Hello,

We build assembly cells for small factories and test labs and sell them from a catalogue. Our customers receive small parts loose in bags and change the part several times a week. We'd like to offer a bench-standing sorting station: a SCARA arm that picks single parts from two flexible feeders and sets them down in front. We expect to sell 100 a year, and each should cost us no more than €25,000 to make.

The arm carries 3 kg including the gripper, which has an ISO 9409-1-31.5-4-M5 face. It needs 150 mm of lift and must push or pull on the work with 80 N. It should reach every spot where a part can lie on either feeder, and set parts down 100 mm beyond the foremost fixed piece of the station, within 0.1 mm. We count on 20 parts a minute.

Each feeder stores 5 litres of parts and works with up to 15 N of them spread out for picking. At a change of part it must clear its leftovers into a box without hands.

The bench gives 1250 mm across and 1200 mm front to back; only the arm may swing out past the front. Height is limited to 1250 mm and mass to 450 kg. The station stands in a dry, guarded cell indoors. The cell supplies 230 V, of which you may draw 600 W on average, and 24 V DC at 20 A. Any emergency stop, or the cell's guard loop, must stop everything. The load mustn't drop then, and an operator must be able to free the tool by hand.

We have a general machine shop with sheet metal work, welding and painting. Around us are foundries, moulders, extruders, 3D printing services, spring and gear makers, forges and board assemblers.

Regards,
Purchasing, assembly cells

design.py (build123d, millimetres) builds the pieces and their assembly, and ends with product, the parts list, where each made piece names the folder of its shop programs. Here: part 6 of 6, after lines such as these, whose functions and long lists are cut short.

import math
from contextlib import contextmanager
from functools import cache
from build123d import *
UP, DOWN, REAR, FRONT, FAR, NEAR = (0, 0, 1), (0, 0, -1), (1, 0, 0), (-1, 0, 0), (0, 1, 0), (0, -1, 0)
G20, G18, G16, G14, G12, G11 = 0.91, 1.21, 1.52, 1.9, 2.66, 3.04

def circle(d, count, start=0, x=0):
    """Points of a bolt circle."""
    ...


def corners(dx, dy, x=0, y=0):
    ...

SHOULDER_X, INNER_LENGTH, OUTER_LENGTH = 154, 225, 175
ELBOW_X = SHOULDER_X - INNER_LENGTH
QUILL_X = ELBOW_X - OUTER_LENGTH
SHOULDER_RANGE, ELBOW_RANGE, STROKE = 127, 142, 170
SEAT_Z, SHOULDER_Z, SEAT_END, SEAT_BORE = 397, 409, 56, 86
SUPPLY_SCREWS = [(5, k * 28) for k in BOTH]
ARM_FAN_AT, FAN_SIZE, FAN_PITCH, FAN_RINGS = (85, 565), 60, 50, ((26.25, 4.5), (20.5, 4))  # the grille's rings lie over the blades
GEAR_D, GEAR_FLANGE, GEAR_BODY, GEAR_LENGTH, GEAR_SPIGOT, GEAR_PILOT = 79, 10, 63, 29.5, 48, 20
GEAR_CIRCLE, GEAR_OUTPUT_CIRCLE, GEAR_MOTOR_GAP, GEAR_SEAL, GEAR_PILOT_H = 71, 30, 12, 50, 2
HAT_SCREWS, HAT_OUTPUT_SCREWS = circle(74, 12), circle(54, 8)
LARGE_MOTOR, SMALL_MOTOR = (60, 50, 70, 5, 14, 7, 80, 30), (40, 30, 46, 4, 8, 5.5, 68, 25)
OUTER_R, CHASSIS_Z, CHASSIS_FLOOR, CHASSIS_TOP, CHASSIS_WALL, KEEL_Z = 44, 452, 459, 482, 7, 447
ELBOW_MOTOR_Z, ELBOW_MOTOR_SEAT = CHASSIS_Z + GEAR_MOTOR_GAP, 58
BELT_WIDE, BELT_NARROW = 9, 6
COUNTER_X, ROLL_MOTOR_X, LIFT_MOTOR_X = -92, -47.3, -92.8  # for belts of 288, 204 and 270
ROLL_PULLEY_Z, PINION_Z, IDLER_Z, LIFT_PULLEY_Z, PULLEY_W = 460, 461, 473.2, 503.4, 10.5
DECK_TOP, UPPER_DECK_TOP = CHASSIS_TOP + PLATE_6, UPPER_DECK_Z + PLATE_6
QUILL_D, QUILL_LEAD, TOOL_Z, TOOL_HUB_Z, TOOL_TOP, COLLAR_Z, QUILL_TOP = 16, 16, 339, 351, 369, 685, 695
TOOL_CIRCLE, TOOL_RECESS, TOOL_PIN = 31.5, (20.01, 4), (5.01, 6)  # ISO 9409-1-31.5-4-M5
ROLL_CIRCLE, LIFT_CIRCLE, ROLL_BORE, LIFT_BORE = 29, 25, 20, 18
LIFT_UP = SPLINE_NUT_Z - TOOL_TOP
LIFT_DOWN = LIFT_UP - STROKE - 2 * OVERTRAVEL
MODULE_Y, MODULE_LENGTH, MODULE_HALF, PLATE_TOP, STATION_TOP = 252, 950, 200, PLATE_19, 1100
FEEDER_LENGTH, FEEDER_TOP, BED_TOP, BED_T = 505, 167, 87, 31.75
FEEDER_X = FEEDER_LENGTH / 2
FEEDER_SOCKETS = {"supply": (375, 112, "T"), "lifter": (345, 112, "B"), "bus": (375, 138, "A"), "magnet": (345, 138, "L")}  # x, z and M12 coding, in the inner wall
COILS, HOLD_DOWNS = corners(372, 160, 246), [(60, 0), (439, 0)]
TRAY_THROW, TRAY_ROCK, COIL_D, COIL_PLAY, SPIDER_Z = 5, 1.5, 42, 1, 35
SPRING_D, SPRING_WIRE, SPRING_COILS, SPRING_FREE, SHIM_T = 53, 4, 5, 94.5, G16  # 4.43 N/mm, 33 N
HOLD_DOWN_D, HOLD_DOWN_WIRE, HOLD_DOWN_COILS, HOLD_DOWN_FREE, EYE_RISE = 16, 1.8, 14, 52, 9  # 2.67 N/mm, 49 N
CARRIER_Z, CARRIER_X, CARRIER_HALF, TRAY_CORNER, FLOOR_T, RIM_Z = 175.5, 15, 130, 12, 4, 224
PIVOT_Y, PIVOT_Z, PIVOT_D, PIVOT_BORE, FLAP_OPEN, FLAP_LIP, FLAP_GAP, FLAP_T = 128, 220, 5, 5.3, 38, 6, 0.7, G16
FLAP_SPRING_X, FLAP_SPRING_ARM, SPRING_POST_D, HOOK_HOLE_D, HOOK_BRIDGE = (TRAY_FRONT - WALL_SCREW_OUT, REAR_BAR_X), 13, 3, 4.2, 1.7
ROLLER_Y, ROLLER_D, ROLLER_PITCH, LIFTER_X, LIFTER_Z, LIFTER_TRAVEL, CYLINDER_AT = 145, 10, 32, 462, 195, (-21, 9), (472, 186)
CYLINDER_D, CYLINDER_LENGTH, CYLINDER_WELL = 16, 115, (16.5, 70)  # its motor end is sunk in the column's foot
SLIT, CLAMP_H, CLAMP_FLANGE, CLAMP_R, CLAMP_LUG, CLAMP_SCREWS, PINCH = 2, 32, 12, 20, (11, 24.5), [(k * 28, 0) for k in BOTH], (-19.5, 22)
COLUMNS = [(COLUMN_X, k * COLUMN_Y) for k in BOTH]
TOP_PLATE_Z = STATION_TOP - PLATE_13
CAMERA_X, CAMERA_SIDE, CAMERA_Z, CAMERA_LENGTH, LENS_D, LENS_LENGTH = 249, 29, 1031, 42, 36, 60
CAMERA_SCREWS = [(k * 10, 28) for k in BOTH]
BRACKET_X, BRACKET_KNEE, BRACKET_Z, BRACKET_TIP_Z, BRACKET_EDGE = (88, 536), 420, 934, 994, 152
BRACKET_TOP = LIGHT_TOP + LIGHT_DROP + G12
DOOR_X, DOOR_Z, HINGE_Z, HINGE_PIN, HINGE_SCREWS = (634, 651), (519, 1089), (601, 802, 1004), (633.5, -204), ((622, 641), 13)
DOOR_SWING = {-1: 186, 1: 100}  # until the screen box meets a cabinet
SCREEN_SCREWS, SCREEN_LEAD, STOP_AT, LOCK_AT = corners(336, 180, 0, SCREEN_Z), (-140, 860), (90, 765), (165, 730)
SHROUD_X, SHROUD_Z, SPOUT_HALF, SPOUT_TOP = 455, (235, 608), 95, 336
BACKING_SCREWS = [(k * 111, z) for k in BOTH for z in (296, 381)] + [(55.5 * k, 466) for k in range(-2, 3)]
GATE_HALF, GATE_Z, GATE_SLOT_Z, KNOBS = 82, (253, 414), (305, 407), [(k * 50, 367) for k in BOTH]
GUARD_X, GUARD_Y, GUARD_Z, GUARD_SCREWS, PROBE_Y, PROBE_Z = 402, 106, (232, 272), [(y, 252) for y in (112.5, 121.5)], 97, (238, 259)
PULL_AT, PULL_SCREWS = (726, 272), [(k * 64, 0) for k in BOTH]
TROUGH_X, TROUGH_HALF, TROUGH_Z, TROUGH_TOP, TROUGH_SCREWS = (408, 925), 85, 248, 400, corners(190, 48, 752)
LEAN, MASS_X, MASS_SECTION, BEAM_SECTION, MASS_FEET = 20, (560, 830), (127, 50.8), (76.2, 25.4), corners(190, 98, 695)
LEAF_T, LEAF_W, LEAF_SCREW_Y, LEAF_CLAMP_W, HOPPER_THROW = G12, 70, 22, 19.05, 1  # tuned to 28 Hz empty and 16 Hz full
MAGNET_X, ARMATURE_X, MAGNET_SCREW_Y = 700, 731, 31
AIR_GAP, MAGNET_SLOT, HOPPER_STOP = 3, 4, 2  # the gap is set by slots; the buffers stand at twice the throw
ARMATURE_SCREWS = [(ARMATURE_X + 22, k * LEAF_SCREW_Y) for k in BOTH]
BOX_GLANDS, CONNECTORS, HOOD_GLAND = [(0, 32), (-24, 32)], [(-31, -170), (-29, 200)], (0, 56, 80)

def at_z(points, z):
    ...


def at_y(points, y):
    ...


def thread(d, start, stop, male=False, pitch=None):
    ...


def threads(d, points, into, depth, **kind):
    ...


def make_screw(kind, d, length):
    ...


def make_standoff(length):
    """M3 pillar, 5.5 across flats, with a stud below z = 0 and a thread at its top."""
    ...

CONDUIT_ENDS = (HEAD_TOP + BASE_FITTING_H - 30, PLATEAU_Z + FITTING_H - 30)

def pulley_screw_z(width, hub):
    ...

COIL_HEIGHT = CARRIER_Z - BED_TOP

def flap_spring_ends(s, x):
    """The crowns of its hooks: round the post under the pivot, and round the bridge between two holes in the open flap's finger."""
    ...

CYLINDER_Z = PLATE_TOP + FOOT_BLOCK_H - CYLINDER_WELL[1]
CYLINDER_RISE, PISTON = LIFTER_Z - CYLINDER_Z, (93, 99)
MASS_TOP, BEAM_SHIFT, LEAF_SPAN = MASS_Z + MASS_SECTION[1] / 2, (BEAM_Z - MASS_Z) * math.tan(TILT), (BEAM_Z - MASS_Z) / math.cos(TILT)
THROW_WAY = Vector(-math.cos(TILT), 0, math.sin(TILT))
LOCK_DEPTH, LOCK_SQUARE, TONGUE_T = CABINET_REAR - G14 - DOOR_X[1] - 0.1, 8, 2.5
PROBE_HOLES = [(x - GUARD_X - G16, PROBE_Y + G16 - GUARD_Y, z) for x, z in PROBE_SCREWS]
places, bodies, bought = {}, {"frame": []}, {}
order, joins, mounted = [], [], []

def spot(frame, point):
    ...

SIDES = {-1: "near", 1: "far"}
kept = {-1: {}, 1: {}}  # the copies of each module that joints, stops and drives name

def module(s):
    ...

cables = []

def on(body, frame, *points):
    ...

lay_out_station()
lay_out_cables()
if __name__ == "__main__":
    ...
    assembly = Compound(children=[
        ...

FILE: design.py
        *[at * make_screw("Button", 4, 6) for at in places["Button screw M4x6"]],  # Button screw M4x6
        *[at * make_screw("Button", 4, 8) for at in places["Button screw M4x8"]],  # Button screw M4x8
        *[at * make_screw("Button", 5, 10) for at in places["Button screw M5x10"]],  # Button screw M5x10
        *[at * make_screw("Button", 6, 10) for at in places["Button screw M6x10"]],  # Button screw M6x10
        *[at * make_screw("Cap", 10, 40) for at in places["Cap screw M10x40"]],  # Cap screw M10x40
        *[at * make_screw("Cap", 3, 12) for at in places["Cap screw M3x12"]],  # Cap screw M3x12
        *[at * make_screw("Cap", 3, 14) for at in places["Cap screw M3x14"]],  # Cap screw M3x14
        *[at * make_screw("Cap", 3, 16) for at in places["Cap screw M3x16"]],  # Cap screw M3x16
        *[at * make_screw("Cap", 3, 25) for at in places["Cap screw M3x25"]],  # Cap screw M3x25
        *[at * make_screw("Cap", 3, 8) for at in places["Cap screw M3x8"]],  # Cap screw M3x8
        *[at * make_screw("Cap", 4, 10) for at in places["Cap screw M4x10"]],  # Cap screw M4x10
        *[at * make_screw("Cap", 4, 12) for at in places["Cap screw M4x12"]],  # Cap screw M4x12
        *[at * make_screw("Cap", 4, 14) for at in places["Cap screw M4x14"]],  # Cap screw M4x14
        *[at * make_screw("Cap", 4, 16) for at in places["Cap screw M4x16"]],  # Cap screw M4x16
        *[at * make_screw("Cap", 4, 20) for at in places["Cap screw M4x20"]],  # Cap screw M4x20
        *[at * make_screw("Cap", 4, 30) for at in places["Cap screw M4x30"]],  # Cap screw M4x30
        *[at * make_screw("Cap", 4, 40) for at in places["Cap screw M4x40"]],  # Cap screw M4x40
        *[at * make_screw("Cap", 4, 45) for at in places["Cap screw M4x45"]],  # Cap screw M4x45
        *[at * make_screw("Cap", 4, 50) for at in places["Cap screw M4x50"]],  # Cap screw M4x50
        *[at * make_screw("Cap", 4, 8) for at in places["Cap screw M4x8"]],  # Cap screw M4x8
        *[at * make_screw("Cap", 5, 12) for at in places["Cap screw M5x12"]],  # Cap screw M5x12
        *[at * make_screw("Cap", 5, 16) for at in places["Cap screw M5x16"]],  # Cap screw M5x16
        *[at * make_screw("Cap", 5, 20) for at in places["Cap screw M5x20"]],  # Cap screw M5x20
        *[at * make_screw("Cap", 6, 16) for at in places["Cap screw M6x16"]],  # Cap screw M6x16
        *[at * make_screw("Cap", 6, 20) for at in places["Cap screw M6x20"]],  # Cap screw M6x20
        *[at * make_screw("Cap", 6, 25) for at in places["Cap screw M6x25"]],  # Cap screw M6x25
        *[at * make_screw("Cap", 6, 60) for at in places["Cap screw M6x60"]],  # Cap screw M6x60
        *[at * make_screw("Cap", 6, 80) for at in places["Cap screw M6x80"]],  # Cap screw M6x80
        *[at * make_screw("Cap", 8, 20) for at in places["Cap screw M8x20"]],  # Cap screw M8x20
        *[at * make_screw("Cap", 8, 35) for at in places["Cap screw M8x35"]],  # Cap screw M8x35
        *[at * make_screw("Countersunk", 10, 30) for at in places["Countersunk screw M10x30"]],  # Countersunk screw M10x30
        *[at * make_screw("Countersunk", 10, 35) for at in places["Countersunk screw M10x35"]],  # Countersunk screw M10x35
        *[at * make_screw("Countersunk", 3, 10) for at in places["Countersunk screw M3x10"]],  # Countersunk screw M3x10
        *[at * make_screw("Countersunk", 3, 12) for at in places["Countersunk screw M3x12"]],  # Countersunk screw M3x12
        *[at * make_screw("Countersunk", 3, 8) for at in places["Countersunk screw M3x8"]],  # Countersunk screw M3x8
        *[at * make_screw("Countersunk", 4, 12) for at in places["Countersunk screw M4x12"]],  # Countersunk screw M4x12
        *[at * make_screw("Countersunk", 5, 12) for at in places["Countersunk screw M5x12"]],  # Countersunk screw M5x12
        *[at * make_screw("Countersunk", 6, 16) for at in places["Countersunk screw M6x16"]],  # Countersunk screw M6x16
        *[at * make_screw("Countersunk", 6, 30) for at in places["Countersunk screw M6x30"]],  # Countersunk screw M6x30
        *[at * make_screw("Set", 10, 10) for at in places["Set screw M10x10"]],  # Set screw M10x10
        *[at * make_screw("Set", 3, 4) for at in places["Set screw M3x4"]],  # Set screw M3x4
        *[at * make_screw("Set", 4, 6) for at in places["Set screw M4x6"]],  # Set screw M4x6
        *[at * make_standoff(10) for at in places["Standoff M3x10"]],  # Standoff M3x10
        *[at * make_standoff(15) for at in places["Standoff M3x15"]],  # Standoff M3x15
        *[at * make_standoff(20) for at in places["Standoff M3x20"]],  # Standoff M3x20
        *[at * make_standoff(60) for at in places["Standoff M3x60"]],  # Standoff M3x60
    ])

    CAST_ALU, ALU, SHEET_ALU, SHEET, STEEL, STAINLESS = "aluminium A356", "aluminium 6061-T6", "aluminium 5052-H32", "steel DC01", "mild steel S235", "stainless steel 304"
    URETHANE = "TPU"
    WHITE, ANODISED, BRUSHED = "#dcdcdc paint", "anodised aluminium", "#b5ac9e stainless steel"
    SERVO_200 = "servo motor 200 W 48 V, 0.64 N m at 10 A, 3000 rpm (6000 at most), 60 mm flange, shaft 14 x 30, shaft seal, 17-bit absolute encoder"
    SERVO_100 = "servo motor 100 W 48 V, 0.32 N m at 5 A, 3000 rpm (6000 at most), 40 mm flange, shaft 8 x 25, shaft seal, 17-bit absolute encoder"
    LIFT_SERVO = SERVO_100.replace("8 x 25", "8 x 35")
    ROLL_SERVO = SERVO_100 + ", built-in spring-applied brake 24 V 6 W, 0.32 N m"
    SHOULDER_REDUCER = "strain wave reducer size 17, hat type, 80:1, with crossed-roller bearing for 124 N m"
    ELBOW_REDUCER = "strain wave reducer size 17, 50:1, with crossed-roller bearing"
    SCREW_UNIT = "ball screw 16 x 16 with spline grooves and rotating nut in angular-contact bearing"
    SPLINE_UNIT = "rotary ball spline nut 16 in angular-contact bearing"
    BRAKE = "spring-applied brake 24 V 6 W, 0.4 N m"
    STATUS_LAMP = "LED status lamp 5 V 0.1 W"
    CONDUIT_SET = "polyamide conduit 32 with two swivel fittings M32"
    SATIN, CHAMPAGNE, C_MOUNT = "#c4c4c4 aluminium", "#a39a8c aluminium", 25.4 / 32
    VOICE_COIL = "voice coil actuator 24 V 30 W, 28 N, 10 mm stroke, with centring spider and 1 mm radial gap"
    SHAKER = "vibrator electromagnet with armature and slotted foot, 24 V 30 W, 150 N at a 3 mm gap"
    LIFT_ACTUATOR = "miniature electric cylinder with non-turning rod, 24 V 6 W, 45 N, 30 mm/s, 30 mm stroke, 16 x 115"
    HINGE, CAM_LOCK = "butt hinge 42 x 32, stainless", "quarter-turn cam lock 19 mm"
    POWER_BUTTON = "ring-lit push button 19 mm, 24 V 3 A"
    RING_LIGHT = "LED ring light 92 mm, 24 V 6 W"
    HEAVY_CONNECTOR = "heavy-duty connector size 24B with two levers, 400 V 16 A"
    M12_AMPS = {"A": 4, "B": 4, "L": 16, "T": 12}

    def made(name, material, finish, **more):
        return {"folder": name.lower().replace(" ", "_").replace("-", "_"), "material": material, "finish": finish, **more}

    def buy(name, grams, finish, **more):
        return {"bought": name, "grams": grams, "finish": finish, **more}

    def socket_threads(d, coupling=None):
        return [thread(d, (0, 0, 0), (0, 0, -14), True), thread(d, (0, 0, 2.5), (0, 0, 14), True, coupling)]

    pieces = {
        "Base plate": made("Base plate", STEEL, WHITE),
        "Column foot": made("Column foot", ALU, ANODISED),
        "Column": made("Column", "steel C45", "chrome"),
        "Feeder bed": made("Feeder bed", ALU, SATIN),
        "Feeder block": made("Feeder block", ALU, SATIN),
        "Rubber mount": buy("rubber-metal foot 28 x 32 with M6 stud, 55 Shore A", 35, "black rubber", material="rubber NR", threads=[thread(6, (0, 0, 0), (0, 0, -10), True)]),
        "Feeder handle": made("Feeder handle", STAINLESS, BRUSHED),
        "Coil magnet": buy(VOICE_COIL, 420, "steel", threads=[thread(6, (0, 0, 0), (0, 0, -8), True)]),
        "Coil mover": buy(VOICE_COIL, 95, "copper", threads=threads(5, [(0, 0, COIL_HEIGHT)], DOWN, 9)),
        "Tray spring": made("Tray spring", "spring steel", "blackened steel"),
        "Spring shim": made("Spring shim", STAINLESS, "stainless steel"),
        "Hold-down spring": made("Hold-down spring", "spring steel", "blackened steel"),
        "Spring eye": buy("anchor eye for tension springs, M5", 4, "stainless steel", material=STAINLESS, threads=[thread(5, (0, 0, 0), (0, 0, -6), True)]),
        "Feeder board": made("Feeder board", "FR4", "green plastic"),
        "LED board": made("LED board", "FR4", "white plastic"),
        "Feeder wall": made("Feeder wall", STAINLESS, BRUSHED),
        "Clinch nut M3": {"bought": "CLINCH M3"},
        "Feeder front": made("Feeder front", STAINLESS, BRUSHED),
        "Feeder back": made("Feeder back", STAINLESS, BRUSHED),
        "Socket wall near": made("Socket wall near", STAINLESS, BRUSHED),
        "Socket wall far": made("Socket wall far", STAINLESS, BRUSHED),
        **{f"Feeder {lead} socket": buy(f"{code}-coded panel socket M12, 4 poles, 24 V {M12_AMPS[code]} A", 15, "nickel", threads=socket_threads(12, 1)) for lead, (_, _, code) in FEEDER_SOCKETS.items()},
        **{f"Feeder {lead} plug": buy(f"{code}-coded cable plug M12 with cord grip, 4 poles, 24 V {M12_AMPS[code]} A", 18, "black plastic", threads=[thread(12, (0, 0, 4), (0, 0, 14), pitch=1)])
           for lead, (_, _, code) in FEEDER_SOCKETS.items()},
        "Chute": made("Chute", STAINLESS, BRUSHED),
        "Tray carrier": made("Tray carrier", ALU, ANODISED),
        "Tray floor": made("Tray floor", "acetal (POM)", "white plastic"),
        "Tray front": made("Tray front", ALU, CHAMPAGNE),
        "Tray rear": made("Tray rear", ALU, CHAMPAGNE),
        "Tray wall": made("Tray wall", STAINLESS, BRUSHED),
        "Flap lug": made("Flap lug", STAINLESS, BRUSHED),
        "Spring post": buy("anchor post for tension springs, M4", 2, "stainless steel", material=STAINLESS, threads=[thread(4, (0, 0, 0), (0, 0, -8), True)]),
        "Flap near": made("Flap near", STAINLESS, BRUSHED),
        "Flap plate": made("Flap plate", STAINLESS, BRUSHED),
        "Flap stud": {"bought": "STUD M3x8"},
        "Flap rib": made("Flap rib", STAINLESS, BRUSHED),
        "Flap pivot": buy("shoulder screw 5 x 3, M4", 2, "stainless steel", material=STAINLESS, threads=[thread(4, (0, 0, 0), (0, 0, -5), True)]),
        "Jam nut M4": {"bought": "ISO4035 M4"},
        "Flap spring": made("Flap spring", "spring steel", "blackened steel"),
        "Cylinder body": buy(LIFT_ACTUATOR, 70, "aluminium", threads=[thread(8, (0, 0, 0), (0, 0, -8), True)]),
        "Cylinder rod": buy(LIFT_ACTUATOR, 15, "steel", threads=threads(4, [(0, 0, CYLINDER_RISE)], DOWN, 8)),
        "Lifter near": made("Lifter near", STAINLESS, "stainless steel"),
        "Lifter roller": buy("stud-type track roller 10 mm, M4", 8, "steel", threads=[thread(4, (0, 0, 0), (0, 0, -5), True)]),
        "Vibrator mass": made("Vibrator mass", STEEL, "blackened steel"),
        "Vibrator foot": made("Vibrator foot", STEEL, "blackened steel"),
        "Magnet coil": buy(SHAKER, 1500, "blackened steel"),
        "Magnet armature": buy(SHAKER, 400, "steel", threads=threads(6, at_z(ARMATURE_SCREWS, TROUGH_Z - BEAM_SECTION[1]), DOWN, 6)),
        "Vibrator beam": made("Vibrator beam", ALU, ANODISED),
        "Vibrator leaf": made("Vibrator leaf", "spring steel", "blackened steel"),
        "Leaf clamp": made("Leaf clamp", STEEL, "zinc steel"),
        "Hopper bulkhead": made("Hopper bulkhead", SHEET, WHITE),
        "Clinch nut M4": {"bought": "CLINCH M4"},
        "Earth stud": {"bought": "STUD M4x10"},
        "Earth tag": buy("toothed ring terminal M4 for 2.5 mm2", 1, "tin", material="brass C260"),
        "Nut M4": {"bought": "ISO4032 M4"},
        "Grommet": buy("rubber grommet for a 30 mm hole, 2 mm sheet", 3, "black rubber", material="rubber EPDM"),
        "Level sensor": buy("photoelectric level sensor 24 V 0.5 W", 20, "black plastic"),
        "Trough": made("Trough", STAINLESS, BRUSHED),
        "Trough baffle": made("Trough baffle", STAINLESS, BRUSHED),
        "Sill near": made("Sill near", SHEET, WHITE),
        "Sill far": made("Sill far", SHEET, WHITE),
        "Hopper back": made("Hopper back", SHEET, WHITE),
        "Fill skirt": made("Fill skirt", SHEET, WHITE),
        "Hopper side": made("Hopper side", SHEET, WHITE),
        "Flush pull": buy("recessed pull 146 x 86 with M3 brass inserts", 70, "#d4d4d4 plastic", material="ABS", threads=threads(3, at_y(PULL_SCREWS, 0), NEAR, 4.3)),
        "Vent strip": made("Vent strip", SHEET, WHITE),
        "Hopper lid": made("Hopper lid", SHEET, WHITE),
        "Ball knob": buy("ball knob DIN 319 E, 25 mm, with M6 steel bush", 12, "#e01818 plastic", material="bakelite", threads=threads(6, [(0, 0, 0)], UP, 10)),
        "Cabinet shelf": made("Cabinet shelf", ALU, ANODISED),
        "Column clamp": made("Column clamp", ALU, ANODISED),
        "Cabinet shell": made("Cabinet shell", SHEET, WHITE),
        "Cabinet floor": made("Cabinet floor", SHEET, WHITE),
        "Cabinet roof": made("Cabinet roof", SHEET, WHITE),
        "Hinge jamb": made("Hinge jamb", SHEET, WHITE),
        "Lock jamb": made("Lock jamb", SHEET, WHITE),
        "Large grommet": buy("rubber grommet for a 45 mm hole, 3 mm sheet", 6, "black rubber", material="rubber EPDM"),
        "Gland": buy("cable gland M20 x 1.5", 12, "#e4e4e4 plastic", material="PA6", threads=[thread(20, (0, 0, 0), (0, 0, -9), True)]),
        "Gland nut": buy("locknut M20 x 1.5", 5, "nickel", threads=[thread(20, (0, 0, 0), (0, 0, 5))]),
        "Blanking plug": buy("blanking plug for a 20 mm hole", 1, "#dcdcdc plastic", material="LDPE"),
        "Light socket": buy("pluggable terminal socket 4 poles, 24 V 8 A", 8, "#14c814 plastic"),
        "Data socket": buy("RJ45 panel coupler", 10, "#f0f0f0 plastic"),
        "Cabinet fan": buy("fan 60 x 25, 24 V 2 W", 60, "#9a9a9a plastic", material="PBT-GF30", threads=threads(3, at_z(corners(FAN_PITCH, FAN_PITCH), 0), UP, 25)),
        "Backplate": made("Backplate", "galvanised steel DX51D", "zinc steel"),
        "Rail": buy("top-hat rail TS35 x 7.5, 300 long", 100, "zinc steel"),
        "Terminal block": buy("rail terminals 4 mm2, with earth terminal and fuses: 10 A for the feeder, 3 A for computer and lights, 1 A for each other branch", 160, "#b8b8b8 plastic"),
        "Circuit breaker": buy("circuit breaker 2 poles, 230 V 10 A", 220, "#b8b8b8 plastic"),
        "Contactor": buy("contactor 3 poles 9 A, coil 24 V 3 W", 330, "#b8b8b8 plastic"),
        "Safety relay": buy("two-channel safety relay 24 V 2 W, with instant contacts and contacts delayed 0.5 s", 190, "#b8b8b8 plastic"),
        "Cabinet supply": buy("rail power supply 230 V to 24 V 150 W", 310, "#b8b8b8 plastic"),
        "Light driver": buy("LED light controller 24 V 48 W, 3 channels with control inputs", 210, "#b8b8b8 plastic"),
        "Network switch": buy("gigabit PoE switch 8 ports, 24 V 20 W", 280, "#b8b8b8 plastic"),
        "Cord clamp": buy("two-cord strain relief clamp for 10 and 7 mm cords", 22, "black plastic", material="PA6"),
        "Computer": buy("fanless vision computer with PoE camera port, RS-485 port, 4 inputs and 4 outputs, 24 V 45 W", 1900, "aluminium"),
        "Power button": buy(POWER_BUTTON, 18, "stainless steel", threads=[thread(19, (0, 0, 0), (0, 0, -12), True)]),
        "Power button ring": buy(POWER_BUTTON, 0.1, "#8ee03c plastic", material="PC"),
        "Barrel nut": buy("locknut M19 x 1", 5, "nickel", threads=[thread(19, (0, 0, 0), (0, 0, 5))]),
        "Shroud near": made("Shroud near", SHEET, WHITE),
        "Gate backing": made("Gate backing", STEEL, "zinc steel"),
        "Guard near": made("Guard near", STAINLESS, BRUSHED),
        "Spout probe": buy("fibre-optic part sensor 24 V 0.5 W", 20, "stainless steel", threads=threads(3, PROBE_HOLES, FAR, 2 * (GUARD_Y - G16 - PROBE_Y))),
        "Nut M3": {"bought": "ISO4032 M3"},
        "Guard far": made("Guard far", STAINLESS, BRUSHED),
        "Gate": made("Gate", STAINLESS, BRUSHED),
        "Star knob": buy("star knob 50 mm with M6 x 10 stud", 35, "black plastic", material="PA6-GF30", threads=[thread(6, (0, 0, 0), (0, 0, -10), True)]),
        "Light pan": made("Light pan", SHEET_ALU, "black paint"),
        "Small grommet": buy("rubber grommet for a 10 mm hole, 1.5 mm sheet", 1, "black rubber", material="rubber EPDM"),
        "Light strip": buy("self-adhesive white LED strip 300 x 5 on aluminium, 24 V 9 W", 12, "white plastic"),
        "Light guide": made("Light guide", "acrylic", "clear"),
        "Diffuser": made("Diffuser", "acrylic", "white plastic"),
        "Light bracket near": made("Light bracket near", SHEET, WHITE),
        "Clinch nut M5": {"bought": "CLINCH M5"},
        "Light bracket far": made("Light bracket far", SHEET, WHITE),
        "Top plate": made("Top plate", ALU, ANODISED),
        "Camera plate": made("Camera plate", ALU, ANODISED),
        "Camera": buy("GigE camera 20 megapixels, C-mount, PoE 3 W", 70, "#8a8a8a paint", threads=[thread(25.4, (0, 0, 0), (0, 0, 6), pitch=C_MOUNT), *threads(3, at_y(CAMERA_SCREWS, -CAMERA_SIDE / 2), FAR, 5.5)]),
        "Lens": buy("C-mount lens 25 mm", 110, "black paint", threads=[thread(25.4, (0, 0, 0), (0, 0, 4), True, C_MOUNT)]),
        "Camera plug": buy("angled RJ45 plug with latch", 6, "black plastic", material="PC"),
        "Door": made("Door", SHEET, WHITE),
        "Door seal": buy("self-adhesive hollow door seal 10 x 19, 1.85 m", 130, "black rubber", material="rubber EPDM"),
        "Screen box": made("Screen box", SHEET, WHITE),
        "Touch screen": buy("13.3 inch capacitive touch screen 24 V 12 W", 1500, "black plastic"),
        "Stop button": buy("emergency stop button 22 mm, two break contacts 24 V 3 A", 60, "#e01818 plastic", threads=[thread(22, (0, 0, 0), (0, 0, -12), True)]),
        "Stop nut": buy("locknut M22 x 1", 5, "nickel", threads=[thread(22, (0, 0, 0), (0, 0, 5))]),
        "Lock body": buy(CAM_LOCK, 25, "chrome", threads=[thread(19, (0, 0, 0), (0, 0, -18), True)]),

        "Lock spindle": buy(CAM_LOCK, 18, "chrome", threads=threads(5, [(0, 0, LOCK_DEPTH - TONGUE_T + 0.2)], UP, 11)),
        "Lock tongue": buy("cam lock tongue 29 mm, 8 mm square", 9, "zinc steel"),
        "Hinge fixed": buy(HINGE, 14, "stainless steel", material=STAINLESS),
        "Hinge moving": buy(HINGE, 10, "stainless steel", material=STAINLESS),
        "Bin shelf": made("Bin shelf", ALU, ANODISED),
        "Bin tray": made("Bin tray", SHEET, WHITE),
        "Bin": buy("stacking box 290 x 110 x 95", 260, "#2a22b4 plastic", material="PP"),
        "Flap far": made("Flap far", STAINLESS, BRUSHED),
        "Lifter far": made("Lifter far", STAINLESS, "stainless steel"),
        "Shroud far": made("Shroud far", SHEET, WHITE),
        "Pedestal post": made("Pedestal post", STEEL, WHITE),
        "Pedestal bar": made("Pedestal bar", STEEL, WHITE),
        "Pedestal top": made("Pedestal top", STEEL, WHITE),
        "Dowel": {"bought": "ISO2338 6x12"},
        "Arm base": made("Arm base", CAST_ALU, WHITE),
        "Shoulder plate": made("Shoulder plate", ALU, WHITE),
        "Reducer seal": {"bought": "ORING 50x1.5"},
        "Shoulder motor case": buy(SERVO_200, 620, "black paint"),
        "Shoulder motor rotor": buy(SERVO_200, 230, "steel", threads=threads(3, [(0, 0, LARGE_MOTOR[7])], DOWN, 8)),
        "Shoulder circular spline": buy(SHOULDER_REDUCER, 280, "steel", threads=threads(4, at_z(HAT_OUTPUT_SCREWS, GEAR_LENGTH), DOWN, 9)),
        "Shoulder flexspline": buy(SHOULDER_REDUCER, 350, "steel"),
        "Shoulder wave generator": buy(SHOULDER_REDUCER, 85, "steel"),
        "Shoulder seal": {"bought": "ORING 45x1.5"},
        "Inner link": made("Inner link", CAST_ALU, WHITE),
        "Output seal": {"bought": "ORING 17x1.5"},
        "Outer chassis": made("Outer chassis", CAST_ALU, WHITE),
        "Elbow buffer": buy("urethane buffer 36 x 8, 90 Shore A, with countersunk steel bush", 13, "#dcdcdc rubber", material=URETHANE),
        "Motor seal": {"bought": "ORING 30x1.5"},
        "Servo motor case": buy(SERVO_100, 320, "black paint"),
        "Servo motor rotor": buy(SERVO_100, 90, "steel", threads=threads(3, [(0, 0, SMALL_MOTOR[7])], DOWN, 8)),
        "Elbow circular spline": buy(ELBOW_REDUCER, 390, "steel"),
        "Elbow flexspline": buy(ELBOW_REDUCER, 150, "steel", threads=threads(5, at_z(circle(GEAR_OUTPUT_CIRCLE, 6), GEAR_LENGTH), DOWN, 8.5)),
        "Elbow wave generator": buy(ELBOW_REDUCER, 85, "steel"),
        "Spline nut housing": buy(SPLINE_UNIT, 260, "steel"),
        "Spline nut": buy(SPLINE_UNIT, 200, "steel", threads=threads(4, at_z(circle(ROLL_CIRCLE, 4), ROLL_PULLEY_Z), DOWN, 10)),
        "Nut buffer": buy("urethane buffer ring 35 x 17 x 5, 90 Shore A", 4, "#dcdcdc rubber", material=URETHANE),
        "Pulley flange": made("Pulley flange", STAINLESS, "stainless steel"),
        "Roll pulley": buy("timing pulley 3GT, 60 teeth, without flanges, bore 20, four 4.5 holes on 29", 58, "aluminium", material=ALU),
        "Countershaft": made("Countershaft", "steel C45", "steel"),
        "Pinion pulley": buy("timing pulley 3GT, 18 teeth, bore 8, with 2 mm cross hole", 6, "aluminium", material=ALU),
        "Cross pin": {"bought": "ISO2338 2x12"},
        "Idler pulley": buy("timing pulley 3GT, 54 teeth, bore 10", 45, "aluminium", material=ALU, threads=threads(3, [(5, 0, pulley_screw_z(BELT_NARROW + 1, 0))], REAR, 20)),
        "Bearing inner ring": {"bought": "BEARING 688"},
        "Bearing outer ring": {"bought": "BEARING 688"},
        "Roll belt": buy("timing belt 288-3GT-9", 7, "black rubber", material="rubber CR"),
        "Lower deck": made("Lower deck", ALU, ANODISED),
        "Belt tensioner": buy("ball-bearing belt idler 13 x 10 on a post, M4", 12, "steel", threads=threads(4, [(0, 0, CHASSIS_TOP)], DOWN, 8)),
        "Motor plate": made("Motor plate", STEEL, "zinc steel"),
        "Motor pulley": buy("timing pulley 3GT, 18 teeth, bore 8, with hub", 6, "aluminium", material=ALU, threads=threads(3, [(4, 0, pulley_screw_z(BELT_NARROW + 1, 7))], REAR, 4)),
        "First belt": buy("timing belt 204-3GT-6", 4, "black rubber", material="rubber CR"),
        "Deck post": made("Deck post", "stainless steel 303", "stainless steel"),
        "Upper deck": made("Upper deck", ALU, ANODISED),
        "Screw nut housing": buy(SCREW_UNIT, 190, "steel"),
        "Screw nut": buy(SCREW_UNIT, 170, "steel", threads=threads(3, at_z(circle(LIFT_CIRCLE, 4), LIFT_PULLEY_Z + PULLEY_W), UP, 8)),
        "Quill": buy(SCREW_UNIT, 290, "steel"),
        "Lift pulley": buy("timing pulley 3GT, 42 teeth, without flanges, bore 18, four 3.4 holes on 25", 24, "aluminium", material=ALU),
        "Lift motor case": buy(LIFT_SERVO, 320, "black paint"),
        "Lift motor rotor": buy(LIFT_SERVO, 94, "steel"),
        "Roll motor case": buy(ROLL_SERVO, 490, "black paint"),
        "Roll motor rotor": buy(ROLL_SERVO, 110, "steel"),
        "Driver pulley": buy("timing pulley 3GT, 28 teeth, bore 8", 18, "aluminium", material=ALU, threads=threads(3, [(4, 0, pulley_screw_z(BELT_WIDE + 1, 7))], REAR, 5)),
        "Lift belt": buy("timing belt 270-3GT-9", 7, "black rubber", material="rubber CR"),
        "Brake body": buy(BRAKE, 85, "blackened steel"),
        "Brake rotor": buy(BRAKE, 12, "steel"),
        "Quill bumper": buy("urethane buffer ring 28 x 17 x 11, 90 Shore A", 5, "black rubber", material=URETHANE),
        "Quill collar": made("Quill collar", "stainless steel 303", "stainless steel"),
        "Quill ring": buy("retaining ring clip DIN 471 16 x 1", 0.7, "blackened steel", material="spring steel", flexible=True),
        "Tool flange": made("Tool flange", ALU, ANODISED),
        "Tool clamp": made("Tool clamp", ALU, ANODISED),
        "Overhang": made("Overhang", CAST_ALU, WHITE),
        "Shoulder buffer": made("Shoulder buffer", "foam", "#6e6e6e rubber"),
        "Arm supply": buy("power supply 230 V to 48 V 600 W, 900 W for 3 s", 460, "aluminium", threads=threads(4, at_z(SUPPLY_SCREWS, 0), UP, 7)),
        "Brake resistor": buy("brake resistor 3.9 ohm 50 W, 750 W for 0.2 s, aluminium housed", 35, "gold"),
        "Encoder battery": buy("encoder battery 3.6 V ER14505 in holder with fuse and diode", 28, "black plastic"),
        "Power board": made("Power board", "FR4", "green plastic"),
        "Drive board": made("Drive board", "FR4", "green plastic"),
        "Processor board": made("Processor board", "FR4", "green plastic"),
        "Base socket": buy("keyed round panel socket M16, 4 poles, 24 V 3 A", 25, "nickel", threads=socket_threads(16)),
        "Mains socket": buy("round panel mains inlet M20, 2 poles and leading earth, 250 V 16 A", 35, "nickel", threads=socket_threads(20)),
        "Network socket": buy("X-coded Ethernet panel socket M12", 15, "nickel", threads=socket_threads(12, 1)),
        "Air fitting": buy("push-in air bulkhead fitting M10", 10, "nickel", threads=[thread(10, (0, 0, 0), (0, 0, -10), True)]),
        "Outer cover": made("Outer cover", "PA12", WHITE),
        "Lamp base": buy(STATUS_LAMP, 6, "black plastic", threads=[thread(12, (0, 0, 0), (0, 0, -14), True)]),
        "Lamp lens": buy(STATUS_LAMP, 1, "#12d812 plastic", material="PC"),
        "Brake button": buy("brake release push button 12 mm, 24 V 2 A", 8, "#4a9cf0 plastic", threads=[thread(12, (0, 0, 0), (0, 0, -14), True)]),
        "User socket": buy("keyed user socket M12, 12 poles, 24 V 1.5 A", 14, "nickel", threads=[thread(12, (0, 0, 0), (0, 0, -12), True)]),
        "Panel nut M12": buy("panel nut M12 x 1.5", 3, "nickel", threads=[thread(12, (0, 0, 0), (0, 0, 5))]),
        "Panel nut M10": buy("panel nut M10 x 1.5", 3, "nickel", threads=[thread(10, (0, 0, 0), (0, 0, 5))]),
        "Elbow fitting": buy(CONDUIT_SET, 45, "black plastic", material="PA6", threads=[thread(32, (0, 0, 0), (0, 0, -12), True)]),
        "Conduit": buy(CONDUIT_SET, 85, "black plastic", material="PA6"),
        "Shoulder fitting": buy(CONDUIT_SET, 60, "black plastic", material="PA6", threads=[thread(32, (0, 0, 0), (0, 0, -12), True)]),
        "Conduit nut": buy("locknut M32 x 1.5", 6, "black plastic", material="PA6", threads=[thread(32, (0, 0, 0), (0, 0, 5))]),
        "Side cover near": made("Side cover near", "PA12", WHITE),
        "Side cover far": made("Side cover far", "PA12", WHITE),
        "Arm fan": buy("fan 60 x 10, 24 V 2 W", 28, "black plastic", material="PBT-GF30", threads=threads(3, at_z(corners(FAN_PITCH, FAN_PITCH), 0), UP, 10)),
        "Base plug": buy("keyed round cable plug M16 with cord grip, 4 poles, 24 V 3 A", 30, "black plastic", threads=[thread(16, (0, 0, 4), (0, 0, 14))]),
        "Mains plug": buy("round mains cable coupler M20 with cord grip, 2 poles and leading earth, 250 V 16 A", 45, "black plastic", threads=[thread(20, (0, 0, 4), (0, 0, 14))]),
        "Network plug": buy("X-coded Ethernet cable plug M12 with cord grip", 18, "black plastic", threads=[thread(12, (0, 0, 4), (0, 0, 14), pitch=1)]),
        "Camera box": made("Camera box", SHEET, WHITE),
        "Camera box side": made("Camera box side", SHEET, WHITE),
        "Camera box top": made("Camera box top", SHEET, WHITE),
        "Small gland": buy("cable gland M12 x 1.5", 4, "#e4e4e4 plastic", material="PA6", threads=[thread(12, (0, 0, 0), (0, 0, -9), True)]),
        "Ring light": buy(RING_LIGHT, 120, "black paint", threads=threads(3, at_z(circle(84, 2), 0), DOWN, 7)),
        "Ring diffuser": buy(RING_LIGHT, 30, "white plastic", material="acrylic"),
        "Ready lamp": buy("stalk signal lamp 24 V 0.3 W, M4", 9, "#d0d0d0 plastic", threads=[thread(4, (0, 0, 0), (0, 7, 0), True)]),
        "Camera box back": made("Camera box back", SHEET, WHITE),
        "Connector base": buy(HEAVY_CONNECTOR, 190, "#f0f0f0 paint"),
        "Connector hood": buy(HEAVY_CONNECTOR, 310, "#f0f0f0 paint", threads=threads(20, [HOOD_GLAND], NEAR, 12)),
        "Connector lever": buy(HEAVY_CONNECTOR, 20, "zinc steel"),
        "Connector grip": buy(HEAVY_CONNECTOR, 6, "#3a32e0 plastic"),
        **bought,
    }

    def hinge(name, on, moves, x, z, **more):
        return {"name": name, "type": "hinge", "on": on, "moves": moves, "at": [x, 0, z], "axis": [0, 0, 1], **more}

    joints = [
        hinge("shoulder", "frame", "inner link", SHOULDER_X, SHOULDER_Z + 24, range=[-SHOULDER_RANGE, SHOULDER_RANGE]),
        hinge("elbow", "inner link", "outer link", ELBOW_X, CHASSIS_Z - 24, range=[-ELBOW_RANGE, ELBOW_RANGE]),
        hinge("roll", "outer link", "spline nut", QUILL_X, KEEL_Z - 5, range=[-360, 360]),
        {"name": "lift", "type": "slide", "on": "spline nut", "moves": "quill", "at": [QUILL_X, 0, KEEL_Z], "axis": [0, 0, 1], "range": [LIFT_DOWN, LIFT_UP]},
        hinge("shoulder rotor", "frame", "shoulder rotor", SHOULDER_X, SEAT_Z - 5),
        hinge("elbow rotor", "outer link", "elbow rotor", ELBOW_X, ELBOW_MOTOR_Z + 5),
        hinge("countershaft", "outer link", "countershaft", ELBOW_X + COUNTER_X, IDLER_Z),
        hinge("roll rotor", "outer link", "roll rotor", ELBOW_X + ROLL_MOTOR_X, DECK_TOP + 8),
        hinge("screw nut", "outer link", "screw nut", QUILL_X, UPPER_DECK_TOP + 5),
        hinge("lift rotor", "outer link", "lift rotor", ELBOW_X + LIFT_MOTOR_X, UPPER_DECK_TOP + 8),
        hinge("conduit swivel", "frame", "conduit", SHOULDER_X, CONDUIT_ENDS[0] + 10),
    ]
    loops = [{"between": ["conduit", "outer link"], "at": [ELBOW_X, 0, CONDUIT_ENDS[1] + 10], "axis": [0, 0, 1]}]
    stops = [
        {"joint": "lift", "at": LIFT_UP, "between": ["Tool flange-1", "Nut buffer-1"]},
        {"joint": "lift", "at": LIFT_DOWN, "between": ["Quill collar-1", "Quill bumper-1"]},
    ]
    couples = [
        {"follows": "shoulder rotor", "drive": "shoulder", "ratio": 81, "between": ["Shoulder wave generator-1", "Shoulder circular spline-1"], "unit": True},  # the circular spline is the output
        {"follows": "elbow rotor", "drive": "elbow", "ratio": 50, "between": ["Elbow wave generator-1", "Elbow flexspline-1"], "unit": True},
        {"follows": "countershaft", "drive": "roll", "between": ["Pinion pulley-1", "Roll pulley-1"], "belt": "Roll belt-1"},
        {"follows": "roll rotor", "drive": "countershaft", "between": ["Motor pulley-1", "Idler pulley-1"], "belt": "First belt-1"},
        # The lift motor also turns the screw nut with every turn of the roll, to keep the height
        {"follows": "screw nut", "drive": "lift", "ratio": -360 / QUILL_LEAD, "between": ["Screw nut-1", "Quill-1"], "unit": True},
        {"follows": "lift rotor", "drive": "screw nut", "between": ["Driver pulley-1", "Lift pulley-1"], "belt": "Lift belt-1"},
    ]
    # Ratings at the joints: the shoulder's are its reducer's; the others are 0.32 N m (peak 0.96) through 50:1 at 75%,
    # through 10:1 at 88%, and through 1.5:1 and the 16 mm lead at 85%. The controller holds the elbow's peak to its
    # reducer's, and the roll's to 150 N in its 9 mm belt, which bears 180. The motors give 0.064 N m an ampere, so 40 V
    # of back EMF at 6000 rpm; they give full torque to 3000 rpm, and the lift motor's turns for lift and roll together
    # are held to 6000. The lift's peak only accelerates the quill: it presses or pulls on work with 100 N at most.
    # Stretched out with 3 kg, the shoulder's bearing carries 30 N m at rest, 70 with that pull and 83 at the lift's peak, of 124 allowed.
    drives = [
        {"joint": "shoulder", "by": ["Shoulder motor case-1", "Shoulder motor rotor-1"], "rated": 29, "peak": 56, "speed": 444, "brake": False},
        {"joint": "elbow", "by": ["Servo motor case-1", "Servo motor rotor-1"], "rated": 12, "peak": 34, "speed": 720, "brake": False},
        {"joint": "roll", "by": ["Roll motor case-1", "Roll motor rotor-1"], "rated": 2.8, "peak": 4.3, "speed": 2150, "brake": True},
        {"joint": "lift", "by": ["Lift motor case-1", "Lift motor rotor-1"], "rated": 160, "peak": 480, "speed": 1050, "brake": True, "with": "roll"},
    ]
    springs, followers = [], []
    for s, key in kept.items():
        if not key:
            continue
        m, name = module(s), SIDES[s]
        tray, flap, lifter, trough, light, gate, door, lock = (f"{body} {name}" for body in ("tray", "flap", "lifter", "trough", "light", "gate", "door", "lock"))

        def joint(body, kind, on, at, axis, **more):
            joints.append({"name": body, "type": kind, "on": on, "moves": body, "at": spot(m, at), "axis": list(axis), **more})

        def stop(body, ends, *pairs):
            stops.extend({"joint": body, "at": at, "between": list(pair)} for at, pair in zip(ends, pairs))

        # The tray floats on its springs. Coils in phase toss the parts; the two rows out of phase rock it about an axis below
        # its floor, which throws the parts sideways. Its like pitching is left out
        travel, lever = [-TRAY_THROW, TRAY_THROW], abs(COILS[0][1])
        joint(tray, "turn-slide", "frame", (FEEDER_X, 0, BED_TOP + SPIDER_Z), UP, about=list(REAR), range={"slide": travel, "turn": [-TRAY_ROCK, TRAY_ROCK]})
        stop(f"{tray}.slide", travel, key["coils"][0], key["coils"][0])
        for way, other, coil, force, speed in (("slide", "turn", 0, 4 * 28, 400), ("turn", "slide", 1, 4 * 28 * lever / 1000, round(math.degrees(400 / lever)))):
            drives.append({"joint": f"{tray}.{way}", "by": key["coils"][coil], "rated": force, "peak": force, "speed": speed, "brake": False, "with": f"{tray}.{other}"})
        for names, spots, low, high in ((key["springs"], COILS, BED_TOP + SHIM_T, CARRIER_Z), (key["hold-downs"], HOLD_DOWNS, BED_TOP + EYE_RISE, CARRIER_Z - EYE_RISE)):
            springs += [{"copy": copy, "from": ["frame", spot(m, (*at, low))], "to": [tray, spot(m, (*at, high))]} for copy, at in zip(names, spots)]

        joint(flap, "hinge", tray, (FEEDER_X, s * PIVOT_Y, PIVOT_Z), (s, 0, 0), range=[-FLAP_OPEN, 15])
        stop(flap, [-FLAP_OPEN], (key["flap"], key["floor"]))
        followers.append({"joint": flap, "between": [key["flap"], key["roller"]], "toward": -1})
        for copy, x in zip(key["flap springs"], FLAP_SPRING_X):
            post, finger = flap_spring_ends(s, x)
            springs.append({"copy": copy, "from": [tray, spot(m, post)], "to": [flap, spot(m, finger)]})
        travel = list(LIFTER_TRAVEL)
        joint(lifter, "slide", "frame", (CYLINDER_AT[0], s * CYLINDER_AT[1], CYLINDER_Z + CYLINDER_LENGTH - 10), UP, range=travel)
        stop(lifter, travel, key["cylinder"], key["cylinder"])
        drives.append({"joint": lifter, "by": key["cylinder"], "rated": 45, "peak": 45, "speed": 30, "brake": False})  # the springs ask 24 N of it; the coils hold the tray level against that push

        travel = [-HOPPER_STOP, HOPPER_STOP]
        joint(trough, "slide", "frame", (ARMATURE_X, 0, MASS_TOP + 30), THROW_WAY, range=travel)
        stop(trough, travel, key["magnet"], key["magnet"])
        drives.append({"joint": trough, "by": key["magnet"], "rated": 150, "peak": 150, "speed": 180, "brake": False})
        springs += [{"copy": copy, "from": ["frame", spot(at, (0, 0, LEAF_T / 2))], "to": [trough, spot(at, (LEAF_SPAN, 0, LEAF_T / 2))]} for copy, at in key["leaves"]]

        travel = [SHROUD_Z[1] - 2 * G14 - 0.2 - BRACKET_Z, TOP_PLATE_Z - BRACKET_TOP - 2 * CLAMP_H]
        joint(light, "slide", "frame", (*COLUMNS[0], BRACKET_TOP + CLAMP_H / 2), UP, range=travel, holds_by=[key["sliders"][0], key["columns"][0]])
        stop(light, travel, (key["bracket"], key["shroud"]), (key["sliders"][0], key["top clamps"][0]))
        travel = [TROUGH_Z + G16 - GATE_Z[0], BACKING_SCREWS[6][1] - GATE_Z[1] - 1.5]
        joint(gate, "slide", "frame", (SHROUD_X, *KNOBS[0]), UP, range=travel, holds_by=[key["knobs"][0], key["gate"]])
        stop(gate, travel, (key["gate"], key["trough"]), (key["gate"], key["gate stop"]))
        joint(lock, "hinge", door, (DOOR_X[1], *LOCK_AT), REAR, holds_by=key["lock"])  # it turns 90 between stops inside the lock
        joint(door, "hinge", "frame", (*HINGE_PIN, HINGE_Z[1]), DOWN, range=[0, DOOR_SWING[s]], after={lock: 90}, holds_by="hand")

    def reach(shoulder, elbow, seconds, **more):
        return {"move": {"shoulder": shoulder, "elbow": elbow, **more}, "seconds": seconds}

    def shake(body, throw):
        return [{"move": {body: k * throw}, "seconds": 0.1} for k in (1, -1, 1, -1, 0)]

    shut = LIFTER_TRAVEL[0]
    show = [{"move": {"lifter near": shut, "lifter far": shut, "lift": 40}, "seconds": 0.8}, {"light": True, "seconds": 0.1}, *shake("trough near", HOPPER_THROW), *shake("tray near.slide", 4),
            reach(75, 62, 0.8, roll=120), {"move": {"lift": -118}, "seconds": 0.35}, {"move": {"lift": 40}, "seconds": 0.35},
            reach(-58, 130, 0.7, roll=-240), *shake("trough far", HOPPER_THROW), *shake("tray far.slide", 4),
            reach(-75, -62, 1, roll=240), {"move": {"lift": -118}, "seconds": 0.35}, {"move": {"lift": 40}, "seconds": 0.35},
            reach(0, 0, 0.8, roll=0), {"move": {"lift": 0, "lifter near": 0, "lifter far": 0}, "seconds": 0.8}, *shake("tray near.turn", 1), *shake("tray far.turn", 1)]

    product = {
        "name": "Twin-feeder SCARA sorting station", "yearly": 100, "pieces": pieces, "bodies": bodies, "joins": joins, "joints": joints, "loops": loops, "stops": stops,
        "couples": couples, "followers": followers, "springs": springs, "drives": drives, "order": order, "show": show, "stands": False, "mounted": mounted,
        # The tool's axis reaches 95% of each tray; parts in the far rear corner are shaken forward.
        "tools": [{"on": "Tool flange-1", "at": [QUILL_X, 0, TOOL_Z], "payload_kg": 3}],
        "carries": [{"on": [key["floor"]], "newtons": 15} for key in kept.values()],
        "spec": {"grams": 400000, "size": [None, None, STATION_TOP], "volts": 230, "watts": 600, "mates": [["Tool flange-1", f"PCD {TOOL_CIRCLE}"]]},
        # Rails
        #   230 V, 10 A a module: heavy connector, 10 mm lead, cord clamp, terminals, circuit breaker; from the near breaker by terminals and clamp to the arm's mains socket (7 mm lead).
        #   24 V, 10 A a module, from outside: heavy connector, the same lead, fused terminal; the contactor passes it to the feeder board (6 mm lead).
        #   24 V, 6 A a module: cabinet supply to the terminals, with 3 A fuses for computer and light driver and 1 A for switch, fan and relays (125 W).
        #   Earth: from the earth terminal, which bonds rails and backplate, to studs on cabinet, door and hopper bulkhead; by the 7 mm lead to a screw in the arm's overhang.
        #   48 V, 12.5 A, 18.75 A for 3 s: arm supply to the power board (5 mm lead, 15 A slow fuse); its soft-start transistors and its relay pass it to the drive board (5 mm lead).
        #     The controller holds the four drives together to 18 A of it.
        #   24 V, 3 A on the power board, which a stop leaves on: 2 A fuse to the processor board (4 mm lead), 0.5 A fuse for fan and stop lines.
        #   12 V, 0.5 A and 3.3 V on the drive board; 5 V, 0.5 A and 3.3 V on the processor board; 3.6 V from the encoder battery.
        # Arm
        #   Shoulder motor (7.5 A, peak 15 A): fourth bridge of the drive board, 6 mm lead down the spine.
        #   Elbow, roll and lift motors (5 A, peak 15 A): first to third bridge, 6 mm leads through the conduit.
        #   Encoders: an RS-485 line each on USART1, USART2, UART4 and USART6 of the processor, with a TVS array at its plug, 3 mm leads beside the motors'.
        #   Brakes of lift and roll (0.25 A each, in parallel): 24 V of the processor board, through two switches in series (the processor's and the stop's), 3 mm lead through the conduit.
        #   Brake button: wired across those switches, so that it frees the quill after a stop; with the lamp by a 3 mm lead through the conduit.
        #   User socket: 24 V on a 1 A fuse, four outputs of 0.15 A for the tool's valves and four inputs, from the processor board, 5 mm lead through the conduit.
        #   Brake resistor: chopper on the power board, twin lead of 1.5 mm2. At 54 V it takes 14 A, 750 W; the hardest stop returns 540 W.
        #   Fan: 24 V of the power board, twin lead.
        # Each module
        #   Voice coils (1.3 A each) and lifter: bridges of the feeder board, 3 mm leads. Hopper magnet (2 A fuse, 4 mm lead) and backlight (1 A fuse, 3 mm): its two switches.
        #     Supply, bus, magnet and lifter each have an M12 plug of their own coding on the feeder's inner wall.
        #   Control: the computer is the feeder's RS-485 master. A 5 mm screened lead of 8 cores takes A, B, trigger and ground from it to the signal terminals,
        #     and the 4 mm bus lead on to the feeder board; it orders shake, dose, backlight and purge. The arm calls the computer by the network switch.
        #   Level sensor: the computer's input, 3 mm lead. Spout probes: 2 mm leads to the signal terminals, and by the screened lead to two more inputs.
        #   Light driver: three outputs of the computer, 3 mm lead.
        #   Top light: light driver, 4 mm lead. Ring light and ready lamp: the near light driver's other two channels, 4 mm lead. Fan: fused terminal, twin lead.
        #   Cameras: data and power from the PoE ports of computer and network switch, 5 mm and 6 mm leads. Touch screen: computer, 5 mm lead over the hinge.
        # Stop
        #   Stop button (4 mm lead), power button (3 mm) and the cell's own stop and guard loop (heavy connector, terminals, 4 mm link): safety relay.
        #   Its instant contact tells the processor, by the 4 mm stop line, to brake the arm with its motors (0.2 s).
        #   After 0.5 s its delayed contacts drop the contactor, the brakes of lift and roll, and both the relay and the transistors of the power board, which the processor reads back.
        #   The dropped relay puts 3.9 ohm across the bus; this brakes the motors through their bridges' diodes, also when the mains fails.
        #   The two safety relays are in series, so that any stop stops arm and feeders (4 mm lead); a 5 mm lead joins the two network switches.
        "cables": cables,
    }
